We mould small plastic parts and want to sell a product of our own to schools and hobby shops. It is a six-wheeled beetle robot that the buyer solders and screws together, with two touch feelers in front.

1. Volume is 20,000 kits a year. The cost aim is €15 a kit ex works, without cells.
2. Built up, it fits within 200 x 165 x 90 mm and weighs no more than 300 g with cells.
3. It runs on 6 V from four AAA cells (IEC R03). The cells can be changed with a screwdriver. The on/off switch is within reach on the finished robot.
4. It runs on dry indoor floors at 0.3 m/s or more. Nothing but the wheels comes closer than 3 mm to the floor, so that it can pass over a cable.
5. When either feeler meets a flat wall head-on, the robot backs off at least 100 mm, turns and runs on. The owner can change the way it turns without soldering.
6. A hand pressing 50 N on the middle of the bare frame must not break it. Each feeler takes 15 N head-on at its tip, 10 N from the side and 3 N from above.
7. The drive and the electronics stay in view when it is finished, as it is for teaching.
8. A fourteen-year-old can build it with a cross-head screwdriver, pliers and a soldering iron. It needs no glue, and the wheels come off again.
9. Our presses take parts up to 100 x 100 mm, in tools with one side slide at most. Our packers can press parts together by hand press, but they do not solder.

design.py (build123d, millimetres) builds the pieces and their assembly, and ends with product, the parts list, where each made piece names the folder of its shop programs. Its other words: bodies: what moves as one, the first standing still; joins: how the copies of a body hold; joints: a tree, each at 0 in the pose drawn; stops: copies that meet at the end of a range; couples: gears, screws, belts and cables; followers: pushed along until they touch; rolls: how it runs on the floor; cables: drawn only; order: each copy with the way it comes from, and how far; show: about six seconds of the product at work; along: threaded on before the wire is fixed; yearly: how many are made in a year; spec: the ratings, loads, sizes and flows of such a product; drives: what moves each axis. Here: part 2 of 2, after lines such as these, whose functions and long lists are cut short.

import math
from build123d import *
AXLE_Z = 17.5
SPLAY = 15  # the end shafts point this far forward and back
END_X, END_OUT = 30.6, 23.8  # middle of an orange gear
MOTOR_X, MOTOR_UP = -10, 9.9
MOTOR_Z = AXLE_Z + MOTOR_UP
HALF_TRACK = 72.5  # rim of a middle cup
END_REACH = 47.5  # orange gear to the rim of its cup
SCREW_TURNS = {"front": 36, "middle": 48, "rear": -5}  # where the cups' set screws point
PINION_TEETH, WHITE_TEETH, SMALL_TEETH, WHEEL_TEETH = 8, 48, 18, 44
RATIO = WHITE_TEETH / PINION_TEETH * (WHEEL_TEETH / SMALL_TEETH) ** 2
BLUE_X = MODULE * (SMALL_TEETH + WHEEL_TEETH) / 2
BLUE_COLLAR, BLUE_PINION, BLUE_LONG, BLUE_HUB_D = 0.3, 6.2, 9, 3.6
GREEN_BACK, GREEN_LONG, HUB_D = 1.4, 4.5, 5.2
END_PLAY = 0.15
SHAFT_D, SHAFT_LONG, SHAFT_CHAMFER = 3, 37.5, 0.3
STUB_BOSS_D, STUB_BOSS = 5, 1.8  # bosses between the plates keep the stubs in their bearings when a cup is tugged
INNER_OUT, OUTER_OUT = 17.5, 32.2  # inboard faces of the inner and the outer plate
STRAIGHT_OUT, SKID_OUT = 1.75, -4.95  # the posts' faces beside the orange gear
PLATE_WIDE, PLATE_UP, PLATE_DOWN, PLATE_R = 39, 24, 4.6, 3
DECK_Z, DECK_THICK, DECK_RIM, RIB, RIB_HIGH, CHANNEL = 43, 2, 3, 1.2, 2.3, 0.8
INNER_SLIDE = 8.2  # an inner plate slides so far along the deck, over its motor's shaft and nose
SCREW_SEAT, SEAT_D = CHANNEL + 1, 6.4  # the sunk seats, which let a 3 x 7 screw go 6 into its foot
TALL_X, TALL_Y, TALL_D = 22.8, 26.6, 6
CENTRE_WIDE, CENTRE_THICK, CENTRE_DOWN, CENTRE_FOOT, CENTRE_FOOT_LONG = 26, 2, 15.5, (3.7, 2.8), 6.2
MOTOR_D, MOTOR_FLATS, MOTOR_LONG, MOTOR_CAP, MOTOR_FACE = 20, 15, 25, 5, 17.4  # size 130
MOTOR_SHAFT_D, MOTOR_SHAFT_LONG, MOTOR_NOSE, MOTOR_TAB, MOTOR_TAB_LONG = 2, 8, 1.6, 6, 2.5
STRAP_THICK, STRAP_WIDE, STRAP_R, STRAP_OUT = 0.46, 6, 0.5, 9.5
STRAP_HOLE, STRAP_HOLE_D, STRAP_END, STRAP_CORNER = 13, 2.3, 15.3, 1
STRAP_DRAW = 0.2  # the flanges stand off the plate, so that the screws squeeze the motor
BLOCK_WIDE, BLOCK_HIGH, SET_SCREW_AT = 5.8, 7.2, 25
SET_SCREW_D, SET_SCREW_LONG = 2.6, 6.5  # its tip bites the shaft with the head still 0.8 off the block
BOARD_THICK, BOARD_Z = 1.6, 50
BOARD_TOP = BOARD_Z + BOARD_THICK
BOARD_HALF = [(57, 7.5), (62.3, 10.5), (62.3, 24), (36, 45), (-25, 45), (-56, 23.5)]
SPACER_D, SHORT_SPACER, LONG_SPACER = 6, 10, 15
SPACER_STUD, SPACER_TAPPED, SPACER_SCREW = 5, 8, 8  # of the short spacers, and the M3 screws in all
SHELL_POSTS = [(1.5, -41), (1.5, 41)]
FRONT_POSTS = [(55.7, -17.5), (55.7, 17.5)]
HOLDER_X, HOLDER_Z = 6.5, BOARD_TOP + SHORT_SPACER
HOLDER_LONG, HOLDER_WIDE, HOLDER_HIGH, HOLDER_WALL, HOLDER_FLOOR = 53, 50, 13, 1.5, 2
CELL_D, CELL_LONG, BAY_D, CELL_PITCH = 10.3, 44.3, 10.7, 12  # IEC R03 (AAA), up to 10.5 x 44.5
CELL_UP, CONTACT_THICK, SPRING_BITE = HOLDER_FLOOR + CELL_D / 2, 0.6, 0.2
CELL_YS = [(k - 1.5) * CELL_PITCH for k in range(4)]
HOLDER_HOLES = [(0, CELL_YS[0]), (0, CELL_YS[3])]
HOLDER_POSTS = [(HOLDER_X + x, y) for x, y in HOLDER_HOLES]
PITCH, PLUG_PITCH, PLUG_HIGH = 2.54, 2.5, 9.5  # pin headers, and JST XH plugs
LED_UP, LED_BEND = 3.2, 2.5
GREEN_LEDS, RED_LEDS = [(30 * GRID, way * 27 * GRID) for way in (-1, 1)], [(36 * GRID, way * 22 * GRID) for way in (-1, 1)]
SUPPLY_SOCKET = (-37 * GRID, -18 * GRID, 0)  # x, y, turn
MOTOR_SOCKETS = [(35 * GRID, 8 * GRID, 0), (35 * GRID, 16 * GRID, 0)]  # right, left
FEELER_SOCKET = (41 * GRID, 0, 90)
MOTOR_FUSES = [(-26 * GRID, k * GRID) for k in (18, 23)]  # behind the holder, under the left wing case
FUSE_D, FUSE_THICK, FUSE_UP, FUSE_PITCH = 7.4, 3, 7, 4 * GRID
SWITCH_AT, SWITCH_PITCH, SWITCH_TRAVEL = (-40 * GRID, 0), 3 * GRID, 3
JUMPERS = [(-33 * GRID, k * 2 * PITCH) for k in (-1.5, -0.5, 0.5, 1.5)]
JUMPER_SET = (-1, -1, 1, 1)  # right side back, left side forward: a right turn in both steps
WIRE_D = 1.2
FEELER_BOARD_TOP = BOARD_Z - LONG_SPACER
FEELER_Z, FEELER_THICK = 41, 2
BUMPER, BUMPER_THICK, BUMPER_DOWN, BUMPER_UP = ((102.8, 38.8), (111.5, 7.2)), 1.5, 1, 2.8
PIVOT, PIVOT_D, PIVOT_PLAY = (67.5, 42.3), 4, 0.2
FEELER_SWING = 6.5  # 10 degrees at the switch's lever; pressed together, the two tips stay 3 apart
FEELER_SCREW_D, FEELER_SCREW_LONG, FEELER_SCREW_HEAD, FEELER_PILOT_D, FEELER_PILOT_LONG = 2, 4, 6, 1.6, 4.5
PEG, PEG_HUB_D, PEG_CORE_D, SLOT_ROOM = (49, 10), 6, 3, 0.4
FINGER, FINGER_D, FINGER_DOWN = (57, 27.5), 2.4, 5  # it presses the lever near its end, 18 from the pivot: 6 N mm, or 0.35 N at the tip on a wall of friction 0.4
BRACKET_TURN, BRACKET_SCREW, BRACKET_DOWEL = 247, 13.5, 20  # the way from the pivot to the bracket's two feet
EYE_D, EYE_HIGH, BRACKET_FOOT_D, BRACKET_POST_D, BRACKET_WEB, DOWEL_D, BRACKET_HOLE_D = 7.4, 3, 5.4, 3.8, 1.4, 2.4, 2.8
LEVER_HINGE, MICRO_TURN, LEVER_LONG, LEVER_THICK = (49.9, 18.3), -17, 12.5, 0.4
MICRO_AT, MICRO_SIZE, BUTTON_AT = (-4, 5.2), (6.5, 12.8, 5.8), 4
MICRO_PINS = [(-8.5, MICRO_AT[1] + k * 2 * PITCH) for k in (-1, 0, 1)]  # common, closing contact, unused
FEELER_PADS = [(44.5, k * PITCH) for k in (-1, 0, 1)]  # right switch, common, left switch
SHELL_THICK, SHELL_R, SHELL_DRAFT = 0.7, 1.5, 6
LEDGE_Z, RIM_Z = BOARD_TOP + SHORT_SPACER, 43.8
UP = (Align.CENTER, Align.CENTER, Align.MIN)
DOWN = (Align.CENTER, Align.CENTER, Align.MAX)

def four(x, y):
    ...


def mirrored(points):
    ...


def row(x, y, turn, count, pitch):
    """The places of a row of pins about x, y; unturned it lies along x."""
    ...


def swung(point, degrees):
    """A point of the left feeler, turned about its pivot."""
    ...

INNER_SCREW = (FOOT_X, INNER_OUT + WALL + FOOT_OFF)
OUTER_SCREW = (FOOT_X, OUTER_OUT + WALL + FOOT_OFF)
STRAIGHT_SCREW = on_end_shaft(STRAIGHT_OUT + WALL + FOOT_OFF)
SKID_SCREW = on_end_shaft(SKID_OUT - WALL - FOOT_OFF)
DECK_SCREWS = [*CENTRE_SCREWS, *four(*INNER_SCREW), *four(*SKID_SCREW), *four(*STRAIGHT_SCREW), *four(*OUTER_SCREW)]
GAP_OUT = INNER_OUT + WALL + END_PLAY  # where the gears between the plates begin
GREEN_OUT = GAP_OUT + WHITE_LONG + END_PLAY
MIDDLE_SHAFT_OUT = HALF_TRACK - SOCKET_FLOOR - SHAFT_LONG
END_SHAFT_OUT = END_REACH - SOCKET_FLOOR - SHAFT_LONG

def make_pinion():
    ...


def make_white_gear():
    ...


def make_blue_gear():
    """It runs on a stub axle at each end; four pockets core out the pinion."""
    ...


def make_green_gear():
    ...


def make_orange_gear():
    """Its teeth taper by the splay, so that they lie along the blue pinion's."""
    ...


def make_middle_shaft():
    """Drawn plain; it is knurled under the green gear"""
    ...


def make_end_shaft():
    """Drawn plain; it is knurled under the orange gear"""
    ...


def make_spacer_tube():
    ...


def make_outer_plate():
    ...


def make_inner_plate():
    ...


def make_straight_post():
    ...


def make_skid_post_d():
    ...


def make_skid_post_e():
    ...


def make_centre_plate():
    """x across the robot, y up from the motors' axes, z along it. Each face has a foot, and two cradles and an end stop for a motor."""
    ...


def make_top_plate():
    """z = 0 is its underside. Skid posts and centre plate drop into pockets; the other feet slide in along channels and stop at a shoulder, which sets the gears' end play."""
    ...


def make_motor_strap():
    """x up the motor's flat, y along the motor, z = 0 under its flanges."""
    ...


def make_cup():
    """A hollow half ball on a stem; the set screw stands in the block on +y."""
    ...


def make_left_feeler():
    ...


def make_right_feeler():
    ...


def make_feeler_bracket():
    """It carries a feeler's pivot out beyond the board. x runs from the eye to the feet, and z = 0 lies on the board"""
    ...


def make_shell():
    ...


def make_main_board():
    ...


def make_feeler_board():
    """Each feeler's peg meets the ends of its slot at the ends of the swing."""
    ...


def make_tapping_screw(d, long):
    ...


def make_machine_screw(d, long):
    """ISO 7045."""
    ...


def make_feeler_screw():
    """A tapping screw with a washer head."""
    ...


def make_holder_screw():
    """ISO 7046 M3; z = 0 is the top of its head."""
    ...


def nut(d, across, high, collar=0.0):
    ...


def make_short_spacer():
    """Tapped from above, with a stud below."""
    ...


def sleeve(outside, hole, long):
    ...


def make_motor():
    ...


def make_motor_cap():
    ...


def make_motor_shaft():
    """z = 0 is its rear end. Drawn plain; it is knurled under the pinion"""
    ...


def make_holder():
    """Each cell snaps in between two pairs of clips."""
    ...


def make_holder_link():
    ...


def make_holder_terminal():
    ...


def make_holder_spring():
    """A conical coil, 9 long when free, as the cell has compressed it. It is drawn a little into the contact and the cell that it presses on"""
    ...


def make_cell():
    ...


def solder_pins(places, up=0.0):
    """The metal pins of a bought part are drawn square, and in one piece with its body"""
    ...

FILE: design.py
def make_socket(ways):
    """JST XH header; a slot in one wall takes the plug's key."""
    long = (ways - 1) * PLUG_PITCH + 4.9
    with BuildPart() as p:
        Box(long, 5.8, 7, align=UP)
        with Locations((0, 0, 2)):
            Box(long - 1.6, 4.2, 5, align=UP, mode=Mode.SUBTRACT)
            with Locations((0, -2.5, 1)):
                Box(1.6, 1, 4, align=UP, mode=Mode.SUBTRACT)
        add(solder_pins(row(0, 0, 0, ways, PLUG_PITCH), 6))
    return p.part


def make_plug(ways):
    """JST XH housing, drawn where it sits in its header."""
    long = (ways - 1) * PLUG_PITCH + 3.3
    with BuildPart() as p:
        with Locations((0, 0, 2)):
            Box(long + 0.04, 4.24, PLUG_HIGH - 2, align=UP)
            with Locations((0, -2.4, 1.5)):
                Box(1.4, 0.8, PLUG_HIGH - 3.5, align=UP)
        with Locations((0, 0, PLUG_HIGH)):
            Box(long + 1.6, 4.24, 1, align=DOWN)
        with Locations(*row(0, 0, 0, ways, PLUG_PITCH)):
            Box(0.64, 0.64, 6.3, align=UP, mode=Mode.SUBTRACT)
            with Locations((0, 0, PLUG_HIGH)):
                Box(1.6, 2, 1, align=DOWN, mode=Mode.SUBTRACT)
    return p.part


def make_pin_header():
    with BuildPart() as p:
        Box(3 * PITCH, PITCH, 2.5, align=UP)
        add(solder_pins(row(0, 0, 0, 3, PITCH), 8.5))
    return p.part


def make_jumper():
    with BuildPart() as p:
        Box(2 * PITCH - 0.1, PITCH - 0.1, 6, align=UP)
        with Locations(*row(0, 0, 0, 2, PITCH)):
            Box(0.6, 0.6, 6, align=UP, mode=Mode.SUBTRACT)
    return p.part


def make_led():
    """A 5 mm lamp that lies on the board and looks forward."""
    with BuildPart() as p:
        with BuildSketch(Plane.XY.offset(LED_UP)):
            with BuildLine():
                Polyline((LED_BEND + 8.6, 0), (LED_BEND, 0), (LED_BEND, 2.9), (LED_BEND + 1, 2.9), (LED_BEND + 1, 2.5), (LED_BEND + 6.1, 2.5))
                RadiusArc((LED_BEND + 6.1, 2.5), (LED_BEND + 8.6, 0), 2.5)
            make_face()
        revolve(axis=Axis((0, 0, LED_UP), (1, 0, 0)))
        legs = row(0, 0, 90, 2, PITCH)
        add(solder_pins(legs, LED_UP + 0.32))
        with Locations(*[(LED_BEND / 2, y, LED_UP) for _, y in legs]):
            Box(LED_BEND + 0.2, 0.64, 0.64)
    return p.part


def make_motor_fuse():
    """A resettable fuse: a coated disc that stands on its two legs."""
    with BuildPart() as p:
        with Locations((0, 0, FUSE_UP)):
            Cylinder(FUSE_D / 2, FUSE_THICK, rotation=(90, 0, 0))
        add(solder_pins(row(0, 0, 0, 2, FUSE_PITCH), FUSE_UP))
    return p.part


def make_slide_switch():
    with BuildPart() as p:
        Box(5.6, 12, 6, align=UP)
        with Locations((0, 0, 3)):
            Box(3.1, 3 + SWITCH_TRAVEL, 3, align=UP, mode=Mode.SUBTRACT)
        add(solder_pins(row(0, 0, 90, 3, SWITCH_PITCH)))
    return p.part


def make_switch_knob():
    with BuildPart() as p:
        Box(3, 3, 9, align=UP)
        chamfer(p.edges().group_by(Axis.Z)[-1], 0.4)
    return p.part


def microswitch(side):
    """A subminiature lever switch on its side, with z = 0 on the board. Its button has 1.1 mm of stroke, and is drawn pressed home"""
    high = MICRO_SIZE[2]
    face = MICRO_AT[0] + MICRO_SIZE[0] / 2
    with BuildPart() as p:
        with Locations(MICRO_AT):
            Box(*MICRO_SIZE, align=UP)
            with Locations((-1.7, -3.25), (-1.7, 3.25)):
                Cylinder(1, high, align=UP, mode=Mode.SUBTRACT)
        Box(2.2, 2.2, high, align=UP)
        with Locations((0.4, 0, high / 2)):
            Box(2.2, 2.4, 3.8, mode=Mode.SUBTRACT)
        Cylinder(0.42, high, align=UP, mode=Mode.SUBTRACT)
        with Locations((face, BUTTON_AT, high / 2)):
            Box(1, 1.2, 2.8)
        add(solder_pins(MICRO_PINS, high / 2 + 0.32))
        with Locations(*[(x + 0.8, y, high / 2) for x, y in MICRO_PINS]):
            Box(1.6, 0.64, 0.64)
        if side < 0:
            mirror(about=Plane.XZ, mode=Mode.REPLACE)
    return p.part


def make_lever():
    """It reaches along x from its pin."""
    with BuildPart() as p:
        Cylinder(0.4, MICRO_SIZE[2])
        Box(LEVER_LONG, LEVER_THICK, 3.6, align=(Align.MIN, Align.CENTER, Align.CENTER))
    return p.part


def lever_angle(swing):
    """The direction of the left lever where it lies on the feeler's finger."""
    x, y = (a - b for a, b in zip(swung(FINGER, -swing), LEVER_HINGE))
    return math.degrees(math.atan2(y, x) + math.asin((FINGER_D + LEVER_THICK - 0.02) / 2 / math.hypot(x, y)))


# ================================================================ places
SIDE_NAMES = ("right", "left")
FLIP = Rot(0, 180, 0)
SIDES = [Rot(0, 0, turn) * Pos(0, 0, AXLE_Z) * Location(Plane.XZ) for turn in (0, 180)]
ENDS = [side * Pos(way * END_X, 0, END_OUT) * Rot(0, way * SPLAY, 0) for side in SIDES for way in (1, -1)]
END_NAMES = ("right front", "right rear", "left rear", "left front")
LEG_NAMES = (*END_NAMES, "right middle", "left middle")
RIMS = [end * Pos(0, 0, END_REACH) for end in ENDS] + [side * Pos(0, 0, HALF_TRACK) for side in SIDES]
CUPS = [rim * Rot(0, 0, -SCREW_TURNS[name.split()[1]]) * FLIP for rim, name in zip(RIMS, LEG_NAMES)]
# The gear on the motor's end is turned round, so that its wheel clears the pinion.
BLUES = [side * at for side in SIDES for at in (Pos(BLUE_X, 0, GAP_OUT + STUB_BOSS), Pos(-BLUE_X, 0, GAP_OUT + STUB_BOSS + BLUE_LONG) * FLIP)]
MOTORS = [side * Pos(MOTOR_X, MOTOR_UP, MOTOR_FACE) for side in SIDES]
STRAPS = [side * Pos(-CENTRE_THICK / 2 - STRAP_DRAW, MOTOR_UP, STRAP_OUT) * Location(Plane((0, 0, 0), (0, 1, 0), (-1, 0, 0))) for side in SIDES]
STRAP_HOLES = [strap * Pos(way * STRAP_HOLE, 0, 0) for strap in STRAPS for way in (-1, 1)]
HOLDER = Pos(HOLDER_X, 0, HOLDER_Z)
CELL_WAYS = (1, -1, 1, -1)  # the way along x that each cell's plus points
PIVOTS = mirrored([PIVOT])
BRACKETS = [Pos(x, y, FEELER_BOARD_TOP) * Rot(0, 0, way * BRACKET_TURN) for (x, y), way in zip(PIVOTS, (-1, 1))]
MICROS = [Pos(x, y, FEELER_BOARD_TOP) * Rot(0, 0, way * MICRO_TURN) for (x, y), way in zip(mirrored([LEVER_HINGE]), (-1, 1))]
LEVERS = [at * Pos(0, 0, MICRO_SIZE[2] / 2) * Rot(0, 0, way * (lever_angle(0) - MICRO_TURN)) for at, way in zip(MICROS, (-1, 1))]


def on_board(x, y, turn=0):
    return Pos(x, y, BOARD_TOP) * Rot(0, 0, turn)


def on_end_wall(way, y):
    """Inside the holder's front (1) or rear (-1) wall, at the height of the cells' axes."""
    return HOLDER * Location(Plane((way * (HOLDER_LONG / 2 - HOLDER_WALL), y, CELL_UP), (0, 1, 0), (-way, 0, 0)))


if __name__ == "__main__":
    outer_plate, inner_plate, straight_post, skid_d, skid_e = make_outer_plate(), make_inner_plate(), make_straight_post(), make_skid_post_d(), make_skid_post_e()
    pinion, white, blue, green, orange = make_pinion(), make_white_gear(), make_blue_gear(), make_green_gear(), make_orange_gear()
    middle_shaft, end_shaft, tube, cup = make_middle_shaft(), make_end_shaft(), make_spacer_tube(), make_cup()
    motor, motor_cap, motor_shaft, strap = make_motor(), make_motor_cap(), make_motor_shaft(), make_motor_strap()
    frame_screw, board_screw, small_screw = make_tapping_screw(3, 7), make_tapping_screw(3, 8), make_tapping_screw(SET_SCREW_D, SET_SCREW_LONG)
    strap_screw, spacer_screw, holder_screw = make_machine_screw(2, 6), make_machine_screw(3, SPACER_SCREW), make_holder_screw()
    lock_nut, spacer_nut, bracket, feeler_screw = nut(2, 4, 1.6, 0.6), nut(3, 5.5, 2.4), make_feeler_bracket(), make_feeler_screw()
    short_spacer, long_spacer = make_short_spacer(), sleeve(SPACER_D, 3, LONG_SPACER)
    link, terminal, spring, cell = make_holder_link(), make_holder_terminal(), make_holder_spring(), make_cell()
    socket, plug, header, jumper, led, lever = make_socket(2), make_plug(2), make_pin_header(), make_jumper(), make_led(), make_lever()
    fuse = make_motor_fuse()
    feeler_board_z = FEELER_BOARD_TOP - BOARD_THICK
    assembly = Compound(children=[
        Pos(0, 0, DECK_Z) * make_top_plate(),  # Top plate-1
        Location(Plane.YZ.shift_origin((0, 0, MOTOR_Z))) * make_centre_plate(),  # Centre plate-1
        *[side * Pos(0, 0, INNER_OUT) * inner_plate for side in SIDES],  # Inner plate
        *[side * Pos(0, 0, OUTER_OUT) * outer_plate for side in SIDES],  # Outer plate
        *[end * Pos(0, 0, STRAIGHT_OUT) * straight_post for end in ENDS],  # Straight post
        *[end * Pos(0, 0, SKID_OUT) * FLIP * skid_d for end in ENDS[::2]],  # Skid post D
        *[end * Pos(0, 0, SKID_OUT) * FLIP * skid_e for end in ENDS[1::2]],  # Skid post E
        *[Pos(x, y, DECK_Z + SCREW_SEAT) * frame_screw for x, y in DECK_SCREWS],  # Frame screw
        *[at * motor for at in MOTORS],  # Motor
        *[at * motor_cap for at in MOTORS],  # Motor cap
        *[at * Pos(0, 0, -MOTOR_LONG - 1) * motor_shaft for at in MOTORS],  # Motor shaft
        *[at * strap for at in STRAPS],  # Motor strap
        *[at * Pos(0, 0, STRAP_THICK) * strap_screw for at in STRAP_HOLES],  # Strap screw
        *[at * Pos(0, 0, -CENTRE_THICK - STRAP_DRAW) * Rot(180, 0, 90) * lock_nut for at in STRAP_HOLES],  # Strap nut
        *[at * Pos(0, 0, MOTOR_NOSE + 0.3) * pinion for at in MOTORS],  # Pinion
        *[side * Pos(0, 0, GAP_OUT) * white for side in SIDES],  # White gear
        *[at * blue for at in BLUES],  # Blue gear
        *[side * Pos(0, 0, MIDDLE_SHAFT_OUT) * middle_shaft for side in SIDES],  # Middle shaft
        *[side * Pos(0, 0, GREEN_OUT) * green for side in SIDES],  # Green gear
        *[side * Pos(0, 0, GREEN_OUT + GREEN_LONG + END_PLAY) * tube for side in SIDES],  # Spacer tube
        *[end * Pos(0, 0, END_SHAFT_OUT) * end_shaft for end in ENDS],  # End shaft
        *[end * orange for end in ENDS],  # Orange gear
        *[at * cup for at in CUPS],  # Cup
        *[at * Pos(0, SHAFT_D / 2 + SET_SCREW_LONG, SET_SCREW_AT) * Rot(-90, 0, 0) * small_screw for at in CUPS],  # Cup screw
        Pos(0, 0, BOARD_Z) * make_main_board(),  # Main board-1
        *[on_board(x, y) * board_screw for x, y in four(TALL_X, TALL_Y)],  # Board screw
        *[on_board(*at) * led for at in GREEN_LEDS],  # Green LED
        *[on_board(*at) * led for at in RED_LEDS],  # Red LED
        *[on_board(*at) * fuse for at in MOTOR_FUSES],  # Motor fuse
        on_board(*SUPPLY_SOCKET) * make_socket(2),  # Supply socket-1
        on_board(*SUPPLY_SOCKET) * make_plug(2),  # Supply plug-1
        *[on_board(*at) * socket for at in MOTOR_SOCKETS],  # Motor socket
        *[on_board(*at) * plug for at in MOTOR_SOCKETS],  # Motor plug
        on_board(*FEELER_SOCKET) * make_socket(3),  # Feeler socket-1
        on_board(*FEELER_SOCKET) * make_plug(3),  # Feeler plug-1
        on_board(*SWITCH_AT) * make_slide_switch(),  # Power switch-1
        on_board(*SWITCH_AT) * Pos(0, SWITCH_TRAVEL / 2, 3) * make_switch_knob(),  # Power switch knob-1
        *[on_board(*at) * header for at in JUMPERS],  # Pin header
        *[on_board(*at) * Pos(way * PITCH / 2, 0, 2.5) * jumper for at, way in zip(JUMPERS, JUMPER_SET)],  # Jumper
        *[on_board(*at) * short_spacer for at in SHELL_POSTS + HOLDER_POSTS],  # Short spacer
        *[Pos(x, y, FEELER_BOARD_TOP) * long_spacer for x, y in FRONT_POSTS],  # Long spacer
        *[Pos(x, y, BOARD_Z) * FLIP * spacer_nut for x, y in SHELL_POSTS + HOLDER_POSTS],  # Spacer nut
        *[Pos(x, y, feeler_board_z) * FLIP * spacer_screw for x, y in FRONT_POSTS],  # Spacer screw
        *[on_board(*at) * spacer_screw for at in FRONT_POSTS],  # Spacer screw
        Pos(0, 0, feeler_board_z) * make_feeler_board(),  # Feeler board-1
        MICROS[0] * microswitch(-1),  # Right microswitch-1
        MICROS[1] * microswitch(1),  # Left microswitch-1
        LEVERS[0] * lever,  # Right switch lever-1
        LEVERS[1] * lever,  # Left switch lever-1
        *[at * bracket for at in BRACKETS],  # Feeler bracket
        *[at * Pos(BRACKET_SCREW, 0, -BOARD_THICK) * FLIP * small_screw for at in BRACKETS],  # Bracket screw
        Pos(0, 0, FEELER_Z) * make_right_feeler(),  # Right feeler-1
        Pos(0, 0, FEELER_Z) * make_left_feeler(),  # Left feeler-1
        *[Pos(x, y, FEELER_Z - EYE_HIGH - PIVOT_PLAY) * FLIP * feeler_screw for x, y in PIVOTS],  # Pivot screw
        *[Pos(x, y, feeler_board_z - PIVOT_PLAY) * FLIP * feeler_screw for x, y in mirrored([PEG])],  # Peg screw
        HOLDER * make_holder(),  # Cell holder-1
        *[on_end_wall(-CELL_WAYS[k], CELL_YS[k] + CELL_PITCH / 2) * link for k in range(3)],  # Holder link
        *[on_end_wall(1, CELL_YS[k]) * terminal for k in (0, 3)],  # Holder terminal
        *[on_end_wall(-way, y) * Pos(0, 0, CONTACT_THICK) * spring for way, y in zip(CELL_WAYS, CELL_YS)],  # Holder spring
        *[on_end_wall(way, y) * Pos(0, 0, CONTACT_THICK + CELL_LONG) * FLIP * cell for way, y in zip(CELL_WAYS, CELL_YS)],  # Cell
        *[HOLDER * Pos(x, y, HOLDER_FLOOR) * holder_screw for x, y in HOLDER_HOLES],  # Holder screw
        Pos(0, 0, LEDGE_Z) * make_shell(),  # Shell-1
        *[Pos(x, y, LEDGE_Z + SHELL_THICK) * spacer_screw for x, y in SHELL_POSTS],  # Shell screw
    ])


# ================================================================ product
def spot(place):
    return [round(v, 3) for v in place.position]


def outward(place):
    return [round(v, 5) for v in place.z_axis.direction]


def leftward(place):
    """The direction along a shaft about which a positive turn rolls the robot forward."""
    way = outward(place)
    return way if way[1] > 0 else [-v for v in way]


def copies(name, *numbers):
    return [f"{name}-{n}" for n in numbers]


def put(names, way, travel):
    return {"put": [names] if isinstance(names, str) else names, "from": list(way), "travel": travel}


def against(way):
    return [-v for v in way]


def made(name, material, finish):
    return name, {"folder": name.lower().replace(" ", "_"), "material": material, "finish": finish}


def bought(name, what, material, finish, grams, **more):
    return name, {"bought": what, "material": material, "finish": finish, "grams": grams, **more}


def m3(male, start, end):
    return {"male": male, "d": 3, "pitch": 0.5, "from": [0, 0, start], "to": [0, 0, end]}


def lead(colour, *corners):
    """A lead on the frame along these corners, each rounded as widely as its shorter side allows."""
    points = [Vector(corner) for corner in corners]
    sides = [b - a for a, b in zip(points, points[1:])]
    spare = [side.length / (2 if 0 < k < len(sides) - 1 else 1) for k, side in enumerate(sides)]
    stations = [(points[0], sides[0])]
    for k in range(1, len(sides)):
        reach = min(spare[k - 1], spare[k])
        stations += [(points[k] - sides[k - 1].normalized() * reach, sides[k - 1]), (points[k] + sides[k].normalized() * reach, sides[k])]
    stations.append((points[-1], sides[-1]))
    stations = [b for a, b in zip([None, *stations], stations) if not a or (b[0] - a[0]).length > 0.2]
    return {"d": WIRE_D, "finish": f"{colour} plastic", "through": [["frame", [round(v, 2) for v in at], [round(v, 3) for v in way.normalized()]] for at, way in stations]}


def motor_tab(k, up):
    """A lead's first two corners: on the upper (1) or lower (-1) solder tab of a motor, and straight behind it."""
    return [spot(MOTORS[k] * Pos(0, up * MOTOR_TAB, -MOTOR_LONG - behind)) for behind in (MOTOR_TAB_LONG, MOTOR_TAB_LONG + 4.5)]


def holder_rivet(k):
    """A lead's first corners: from a terminal of the holder, down its front wall and under its floor."""
    x, y = HOLDER_X + HOLDER_LONG / 2, CELL_YS[k]
    return [(x + 0.9, y, HOLDER_Z + CELL_UP), (x + 3.2, y, HOLDER_Z - 2), (x - 8, y, HOLDER_Z - 2)]


def into_plug(socket, ways, pin, high):
    """A lead's last two corners: so high above a plug, and in its contact."""
    x, y = row(*socket, ways, PLUG_PITCH)[pin]
    return [(x, y, BOARD_TOP + PLUG_HIGH + high), (x, y, BOARD_TOP + PLUG_HIGH - 1)]


GREY, ABOVE, BELOW = "#a3a6a7 plastic", (0, 0, 1), (0, 0, -1)
MOTOR_NAME = "DC motor size 130, 6 V, 8000 rpm, 0.7 A stalled, knurled shaft"
HOLDER_NAME = "battery holder 4 x AAA with springs and contacts"
SWITCH_NAME = "slide switch SPDT 3 A"
MICRO_NAME = "microswitch with hinge lever 1 A, 0.3 N, {} angle pins"
CONNECTORS = [("Supply", 2, "white"), ("Motor", 2, "black"), ("Feeler", 3, "black")]
PIECES = dict([
    *[made(name, "ABS", GREY) for name in ("Top plate", "Centre plate", "Inner plate", "Straight post", "Skid post D", "Skid post E", "Left feeler", "Right feeler", "Feeler bracket")],
    made("Outer plate", "ABS", "clear"),
    made("Cup", "ABS", "#878c8e plastic"),
    made("Pinion", "acetal (POM)", "white plastic"),
    made("White gear", "acetal (POM)", "white plastic"),
    made("Blue gear", "acetal (POM)", "#5aa9d6 plastic"),
    made("Green gear", "acetal (POM)", "#12604f plastic"),
    made("Orange gear", "acetal (POM)", "#f08a24 plastic"),
    made("Middle shaft", "cold-heading steel C10C", "zinc steel"),
    made("End shaft", "cold-heading steel C10C", "zinc steel"),
    made("Spacer tube", "PC", "clear"),
    made("Motor strap", "galvanised steel DX51D", "zinc steel"),
    made("Shell", "PET", "clear"),
    made("Main board", "FR4", "black plastic"),
    made("Feeler board", "FR4", "black plastic"),
    ("Frame screw", {"bought": "TAPPING 3x7"}),
    ("Board screw", {"bought": "TAPPING 3x8"}),
    ("Cup screw", {"bought": "TAPPING 2.6x6.5"}),
    ("Bracket screw", {"bought": "TAPPING 2.6x6.5"}),
    ("Strap screw", {"bought": "ISO7045 M2x6"}),
    ("Strap nut", {"bought": "ISO10511 M2"}),
    ("Spacer nut", {"bought": "ISO4032 M3"}),
    ("Spacer screw", {"bought": "ISO7045 M3x8"}),
    ("Shell screw", {"bought": "ISO7045 M3x8"}),
    ("Cell", {"bought": "CELL AAA", "finish": "#a8996f paint", "grams": 11.5}),
    *[bought(name, "washer-head tapping screw 2 x 4, head 6, cross recess", "cold-heading steel C10C", "zinc steel", 0.25,
             threads=[{"male": True, "d": FEELER_SCREW_D, "pitch": -0.6, "from": [0, 0, 0], "to": [0, 0, -FEELER_SCREW_LONG]}]) for name in ("Pivot screw", "Peg screw")],
    bought("Holder screw", "countersunk screw ISO 7046 M3 x 8, cross recess", "mild steel S235", "zinc steel", 0.45, threads=[m3(True, -1.25, -SPACER_SCREW)]),
    bought("Short spacer", "round nylon standoff M3 x 10 with a stud of 5", "PA6", "white plastic", 0.3,
           threads=[m3(False, SHORT_SPACER - SPACER_TAPPED, SHORT_SPACER), m3(True, 0, -SPACER_STUD)]),
    bought("Long spacer", "round nylon standoff M3 x 15", "PA6", "white plastic", 0.37, threads=[m3(False, 0, LONG_SPACER)]),
    bought("Motor", MOTOR_NAME, "steel DC01", "zinc steel", 14.5),
    bought("Motor cap", MOTOR_NAME, "PA6", "#e8e2c8 plastic", 1.5),
    bought("Motor shaft", MOTOR_NAME, "stainless steel 420", "chrome", 0.85),
    bought("Cell holder", HOLDER_NAME, "PP", "black plastic", 9),
    bought("Holder link", HOLDER_NAME, "steel DC01", "chrome", 0.4),
    bought("Holder terminal", HOLDER_NAME, "steel DC01", "chrome", 0.2),
    bought("Holder spring", HOLDER_NAME, "spring steel", "chrome", 0.15, flexible=True),
    bought("Green LED", "LED 5 mm green 20 mA, legs bent", "PC", "#2fae6e plastic", 0.3),
    bought("Red LED", "LED 5 mm red 20 mA, legs bent", "PC", "#c8283c plastic", 0.3),
    bought("Motor fuse", "resettable fuse, radial, holds 0.25 A, trips at 0.5 A, pitch 5.1", "PC", "#d9a62e plastic", 0.3),
    *[bought(f"{use} socket", f"JST XH header B{ways}B-XH-A, {ways} pins, 3 A", "PA6", f"{colour} plastic", ways / 10) for use, ways, colour in CONNECTORS],
    *[bought(f"{use} plug", f"JST XH plug XHP-{ways}, 3 A, {ways} leads crimped on", "PA6", f"{colour} plastic", ways / 10) for use, ways, colour in CONNECTORS],
    bought("Power switch", SWITCH_NAME, "steel DC01", "zinc steel", 1),
    bought("Power switch knob", SWITCH_NAME, "PA6", "black plastic", 0.1),
    bought("Pin header", "pin header 1 x 3, pitch 2.54", "PBT-GF30", "black plastic", 0.2),
    bought("Jumper", "jumper shunt, pitch 2.54", "PBT-GF30", "black plastic", 0.1),
    *[bought(f"{side.title()} microswitch", MICRO_NAME.format(side), "PBT-GF30", "black plastic", 0.6) for side in SIDE_NAMES],
    *[bought(f"{side.title()} switch lever", MICRO_NAME.format(side), "stainless steel 304", "chrome", 0.1) for side in SIDE_NAMES],
])

bodies, joints, couples, joins = {"frame": []}, [], [], []


def hinge(name, names, at, axis, **more):
    bodies[name] = names
    joints.append({"name": name, "type": "hinge", "on": "frame", "moves": name, "at": at, "axis": axis, **more})


def mesh(follows, drive, ratio, *between):
    couples.append({"follows": follows, "drive": drive, "ratio": -ratio, "between": list(between)})


for k, side in enumerate(SIDE_NAMES):
    n = k + 1
    # The clear tube is loose on the shaft, and is listed as turning with it
    hinge(f"{side} middle", [f"Middle shaft-{n}", f"Green gear-{n}", f"Spacer tube-{n}", f"Cup-{n + 4}", f"Cup screw-{n + 4}"], spot(SIDES[k] * Pos(0, 0, GREEN_OUT)), leftward(SIDES[k]))
    for e, role in ((2 * k, "driven blue"), (2 * k + 1, "turned blue")):
        hinge(f"{side} {role}", [f"Blue gear-{e + 1}"], spot(BLUES[e]), leftward(SIDES[k]))
        hinge(END_NAMES[e], [f"{name}-{e + 1}" for name in ("End shaft", "Orange gear", "Cup", "Cup screw")], spot(ENDS[e]), leftward(ENDS[e]))
        mesh(f"{side} {role}", f"{side} middle", WHEEL_TEETH / SMALL_TEETH, f"Blue gear-{e + 1}", f"Green gear-{n}")
        mesh(END_NAMES[e], f"{side} {role}", SMALL_TEETH / WHEEL_TEETH, f"Orange gear-{e + 1}", f"Blue gear-{e + 1}")
        joins.append([f"Orange gear-{e + 1}", f"End shaft-{e + 1}", "press"])
    hinge(f"{side} white", [f"White gear-{n}"], spot(SIDES[k] * Pos(0, 0, GAP_OUT)), leftward(SIDES[k]))
    hinge(f"{side} motor", [f"Motor shaft-{n}", f"Pinion-{n}"], spot(MOTORS[k]), leftward(SIDES[k]))
    mesh(f"{side} white", f"{side} driven blue", WHEEL_TEETH / SMALL_TEETH, f"White gear-{n}", f"Blue gear-{2 * k + 1}")
    mesh(f"{side} motor", f"{side} white", WHITE_TEETH / PINION_TEETH, f"Pinion-{n}", f"White gear-{n}")
    joins += [[f"Green gear-{n}", f"Middle shaft-{n}", "press"], [f"Pinion-{n}", f"Motor shaft-{n}", "press"], [f"{side.title()} microswitch-1", "Feeler board-1", "solder"]]
    inward = [0, 0, 1 - 2 * k]
    hinge(f"{side} feeler", [f"{side.title()} feeler-1", f"Pivot screw-{n}", f"Peg screw-{n}"], [*PIVOTS[k], FEELER_Z - EYE_HIGH / 2], inward, range=[0, FEELER_SWING])
    hinge(f"{side} lever", [f"{side.title()} switch lever-1"], spot(LEVERS[k]), [-v for v in inward], range=[0, round(90 + MICRO_TURN - lever_angle(0))])

bodies["knob"] = ["Power switch knob-1"]
joints.append({"name": "power", "type": "slide", "on": "frame", "moves": "knob", "at": [*SWITCH_AT, BOARD_TOP + 3], "axis": [0, 1, 0], "range": [-SWITCH_TRAVEL, 0],
               "holds_by": ["Power switch knob-1", "Power switch-1"]})
SOCKETS, PLUGS = [[f"Supply {half}-1", *copies(f"Motor {half}", 1, 2), f"Feeler {half}-1"] for half in ("socket", "plug")]
SOLDERED = [*copies("Green LED", 1, 2), *copies("Red LED", 1, 2), *copies("Motor fuse", 1, 2), *SOCKETS, *copies("Pin header", 1, 2, 3, 4)]
joins += [[name, "Main board-1", "solder"] for name in (*SOLDERED, "Power switch-1")]
# Plugs and jumpers hold by their spring contacts, and pull off by hand
joins += [[*pair, "press"] for pair in zip(PLUGS, SOCKETS)]
joins += [[f"Jumper-{n}", f"Pin header-{n}", "press"] for n in (1, 2, 3, 4)] + [[f"Cell-{n}", "Cell holder-1", "snap"] for n in (1, 2, 3, 4)]


def screws_at(group, *ends):
    """The frame screws of one group that lie in the quarters of those end shafts."""
    quarters = [ENDS[e].position for e in ends]
    return [f"Frame screw-{DECK_SCREWS.index((x, y)) + 1}" for x, y in four(*group) if any(x * q.X > 0 and y * q.Y > 0 for q in quarters)]


def end_axle(e):
    """The steps that fit an end shaft with its gear, and the post outside it."""
    name, out = f"{END_NAMES[e]} axle", outward(ENDS[e])
    return [{"group": name, "steps": [{"put": [f"End shaft-{e + 1}"]}, put(f"Orange gear-{e + 1}", against(out), 15)]},
            put(f"@{name}", out, 35), put(f"Straight post-{e + 1}", out, 35), put(screws_at(STRAIGHT_SCREW, e), ABOVE, 15)]


order = [{"put": ["Top plate-1"]}]
motor_steps = [{"put": ["Centre plate-1"]}]
for k in range(2):
    n, face = k + 1, outward(STRAPS[k])
    order.append({"group": f"motor {n}", "steps": [{"put": [f"Motor-{n}", f"Motor cap-{n}", f"Motor shaft-{n}"]}, put(f"Pinion-{n}", outward(SIDES[k]), 12)]})
    motor_steps += [put(f"@motor {n}", face, 25), put(f"Motor strap-{n}", face, 25), put(copies("Strap screw", 2 * k + 1, 2 * k + 2), face, 25),
                    put(copies("Strap nut", 2 * k + 1, 2 * k + 2), against(face), 20)]
order += [{"group": "motors", "steps": motor_steps}, put("@motors", BELOW, 40), put(copies("Frame screw", 1, 2), ABOVE, 15)]
# Each side is turned up while its gears go in: the white gear lies in its recess and the blue ones stand on their stubs until the outer plate closes over them.
for k in range(2):
    n, out, ends = k + 1, outward(SIDES[k]), (2 * k, 2 * k + 1)
    order += [{"put": [f"Inner plate-{n}"], "path": [[INNER_SLIDE * v for v in out], [0, 0, -45]]}, put(screws_at(INNER_SCREW, *ends), ABOVE, 15),
              put([f"Skid post D-{n}", f"Skid post E-{n}"], BELOW, 45), put(screws_at(SKID_SCREW, *ends), ABOVE, 15),
              *end_axle(ends[1]),
              {"group": f"middle axle {n}", "steps": [{"put": [f"Middle shaft-{n}"]}, put(f"Green gear-{n}", against(out), 20)]},
              put(f"White gear-{n}", out, 30), put(f"Blue gear-{2 * k + 1}", out, 30),
              put(f"@middle axle {n}", out, 35), put(f"Spacer tube-{n}", out, 30), put(f"Blue gear-{2 * k + 2}", out, 30),
              put(f"Outer plate-{n}", out, 30), put(screws_at(OUTER_SCREW, *ends), ABOVE, 15),
              *end_axle(ends[0])]
for k, cup_at in enumerate(CUPS):
    order += [put(f"Cup-{k + 1}", outward(RIMS[k]), 20), put(f"Cup screw-{k + 1}", outward(cup_at * Rot(-90, 0, 0)), 12)]
order += [
    {"group": "feeler unit", "steps": [
        {"put": ["Feeler board-1"]}, put(["Right microswitch-1", "Right switch lever-1"], ABOVE, 12), put(["Left microswitch-1", "Left switch lever-1"], ABOVE, 12),
        put(copies("Feeler bracket", 1, 2), ABOVE, 12), put(copies("Bracket screw", 1, 2), BELOW, 12),
        put(["Right feeler-1", "Left feeler-1"], ABOVE, 15), put(copies("Pivot screw", 1, 2) + copies("Peg screw", 1, 2), BELOW, 12),
        put(copies("Long spacer", 1, 2), ABOVE, 15), put(copies("Spacer screw", 1, 2), BELOW, 12)]},
    {"group": "controller", "steps": [
        {"put": ["Main board-1"]}, put(SOLDERED, ABOVE, 15), put(["Power switch-1", "Power switch knob-1"], ABOVE, 15), put(copies("Jumper", 1, 2, 3, 4), ABOVE, 10),
        put(copies("Short spacer", 1, 2, 3, 4), ABOVE, 15), put(copies("Spacer nut", 1, 2, 3, 4), BELOW, 12)]},
    put("@controller", ABOVE, 30), put(copies("Board screw", 1, 2, 3, 4), ABOVE, 20),
    {"put": ["@feeler unit"], "path": [[0, 0, -3], [40, 0, 0]]}, put(copies("Spacer screw", 3, 4), ABOVE, 15),
    put(PLUGS, ABOVE, 15),
    put(["Cell holder-1", *copies("Holder link", 1, 2, 3), *copies("Holder terminal", 1, 2), *copies("Holder spring", 1, 2, 3, 4)], ABOVE, 15),
    put(copies("Holder screw", 1, 2), ABOVE, 20), put(copies("Cell", 1, 2, 3, 4), ABOVE, 20),
    put("Shell-1", ABOVE, 40), put(copies("Shell screw", 1, 2), ABOVE, 25),
]

# Supply: four AAA cells, 6 V and 1.4 A at most (2 A for an instant as the motors reverse); the red and the black lead go to J1, then through the 2 A fuse F1 and the power switch, which is the stop.
# Right motor: bridge Q11 to Q16 (1.5 A), resettable fuse F2 (0.25 A), J2, green and yellow lead. Left motor: bridge Q21 to Q26 (1.5 A), resettable fuse F3 (0.25 A), J3, blue and orange lead.
# In each bridge reverse locks forward out (Q17, Q27). The timer backs off for 0.45 s (150 mm), and its two steps of 0.25 s turn the robot by 110 to 135 degrees.
# The left motor faces the other way, so its leads are crossed: forward is plus on the right motor's upper tab and on the left motor's lower one.
# Microswitches: three leads from the feeler board to J4, and on to the timer's input U1.1. There are no brakes or encoders.
RIGHT_MOTOR, LEFT_MOTOR = MOTOR_SOCKETS
GAP_X = PLATE_WIDE / 2 + 2.3  # the motors' leads pass between the plates and the posts
EDGE_Y = BOARD_HALF[3][1] + 1.3  # and come up between the board and the skirt
NOTCH_X = BOARD_HALF[0][0] + 1.1  # the feelers' leads come up in the board's open notch, so that their plug passes no hole
UNDER_HOLDER = HOLDER_Z - 1.5

cables = [
    lead("#22b25a", *motor_tab(0, 1), (-GAP_X, 14.6, 39), (-GAP_X, -36, 39), (-GAP_X, -EDGE_Y, 45.5), (-4, -EDGE_Y, 46.8), (7, -EDGE_Y, 51.8), (14, -EDGE_Y, 57.5), (20, -35, 59),
         (39, -23, 62.5), (43, -11, 63.5), (40.5, 1, 68), *into_plug(RIGHT_MOTOR, 2, 0, 6)),
    lead("#e6c84a", *motor_tab(0, -1), (-GAP_X + 1.5, 14.6, 30), (-GAP_X, 4, 37.5), (-GAP_X, -37, 37.5), (-GAP_X, -EDGE_Y, 44), (-3, -EDGE_Y, 45.3), (8, -EDGE_Y, 50.6),
         (15.5, -EDGE_Y, 56), (22, -35, 57), (41, -22, 56.5), (46.5, -13, 63), (43, -2, 68), *into_plug(RIGHT_MOTOR, 2, 1, 6)),
    lead("#f0622a", *motor_tab(1, 1), (GAP_X, -14.6, 39), (GAP_X, 36, 39), (GAP_X, EDGE_Y + 0.3, 42), (GAP_X + 4, EDGE_Y, 57), (32, 32, 58.5), (36, 24.5, 70), *into_plug(LEFT_MOTOR, 2, 1, 8)),
    lead("#2a3fb8", *motor_tab(1, -1), (GAP_X - 1.5, -14.6, 30), (GAP_X, -4, 37.5), (GAP_X, 36, 37.5), (GAP_X + 2, EDGE_Y + 0.3, 41), (GAP_X + 6, EDGE_Y, 56), (36, 30.5, 57.5), (36, 22.5, 65.5),
         *into_plug(LEFT_MOTOR, 2, 0, 4)),
    lead("#c8202c", *holder_rivet(0), (14, -23.5, UNDER_HOLDER), (-10, -23.5, UNDER_HOLDER), (-28, -28.5, 58.5), (-40, -25, 72), *into_plug(SUPPLY_SOCKET, 2, 0, 8)),
    lead("#18181a", *holder_rivet(3), (-12, -22, UNDER_HOLDER), (-28, -26.5, 59), (-37.5, -23, 69.5), *into_plug(SUPPLY_SOCKET, 2, 1, 7)),
    *[lead(colour, (x, y, FEELER_BOARD_TOP - BOARD_THICK), (x, y, BOARD_Z - 5), (NOTCH_X, y + 4.2, BOARD_Z - 5), (NOTCH_X, y + 4.2, BOARD_TOP + PLUG_HIGH + 3),
           *into_plug(FEELER_SOCKET, 3, k, 3))
      for k, (colour, (x, y)) in enumerate(zip(("#c8202c", "#18181a", "#f0622a"), FEELER_PADS))],
]

product = {
    "name": "Scarab beetle robot kit",
    "yearly": 20000,
    "pieces": PIECES,
    "bodies": bodies,
    "joins": joins,
    "joints": joints,
    "couples": couples,
    # The spring inside each microswitch keeps its lever on the finger, and brings the feeler back to its stop.
    "followers": [{"joint": f"{side} lever", "between": [f"{side.title()} switch lever-1", f"{side.title()} feeler-1"], "toward": -1} for side in SIDE_NAMES],
    "stops": [{"joint": f"{side} feeler", "at": at, "between": [f"{side.title()} feeler-1", "Feeler board-1"]} for side in SIDE_NAMES for at in (0, FEELER_SWING)],
    # 1 mN m running and 2.1 stalled, through three meshes of 90%; 7000 rpm, as cells, bridges and fuses lose a part of the 6 V.
    "drives": [{"joint": f"{side} middle", "by": [f"Motor-{k + 1}", f"Motor shaft-{k + 1}"], "rated": round(0.001 * RATIO * 0.9 ** 3, 3),
                "peak": round(0.0021 * RATIO * 0.9 ** 3, 3), "speed": round(7000 * 6 / RATIO)} for k, side in enumerate(SIDE_NAMES)],
    # All six cups are driven and roll; the splayed ones also scrub a little sideways, so the middle ones alone are listed
    "rolls": {"along": [1, 0, 0], "wheels": [[name, f"Cup-{k + 1}"] for k, name in enumerate(LEG_NAMES) if "middle" in name]},
    # Teeth and bores are greased as they go together.
    # The leads are soldered to the motors, the holder and the feeler board before these go in, and end in the plugs
    "order": order,
    "cables": cables,
    "show": [{"move": {"roll": 220}, "seconds": 1.5, "steady": True},
             {"move": {"left feeler": FEELER_SWING}, "seconds": 0.3},
             {"move": {"roll": 70, "left feeler": 0}, "seconds": 1.2},
             {"move": {"roll": 260}, "seconds": 1.3, "steady": True},
             {"move": {"right feeler": FEELER_SWING}, "seconds": 0.3},
             {"move": {"roll": 110, "right feeler": 0}, "seconds": 1.2},
             {"move": {"power": -SWITCH_TRAVEL}, "seconds": 0.4}],
    "spec": {"size": [175, 145, 85], "grams": 282, "volts": 6, "loads": [
        {"on": "Left feeler-1", "newtons": 15, "way": [-1, 0, 0], "at": [*BUMPER[1], FEELER_Z + FEELER_THICK]},
        {"on": "Left feeler-1", "newtons": 10, "way": [0, -1, 0], "at": [*BUMPER[0], FEELER_Z + FEELER_THICK]},
        {"on": "Left feeler-1", "newtons": 3, "way": [0, 0, -1], "at": [*BUMPER[0], FEELER_Z + FEELER_THICK]},
        {"on": "Top plate-1", "newtons": 50, "way": [0, 0, -1], "at": [0, 0, DECK_Z + DECK_THICK]}]},
}
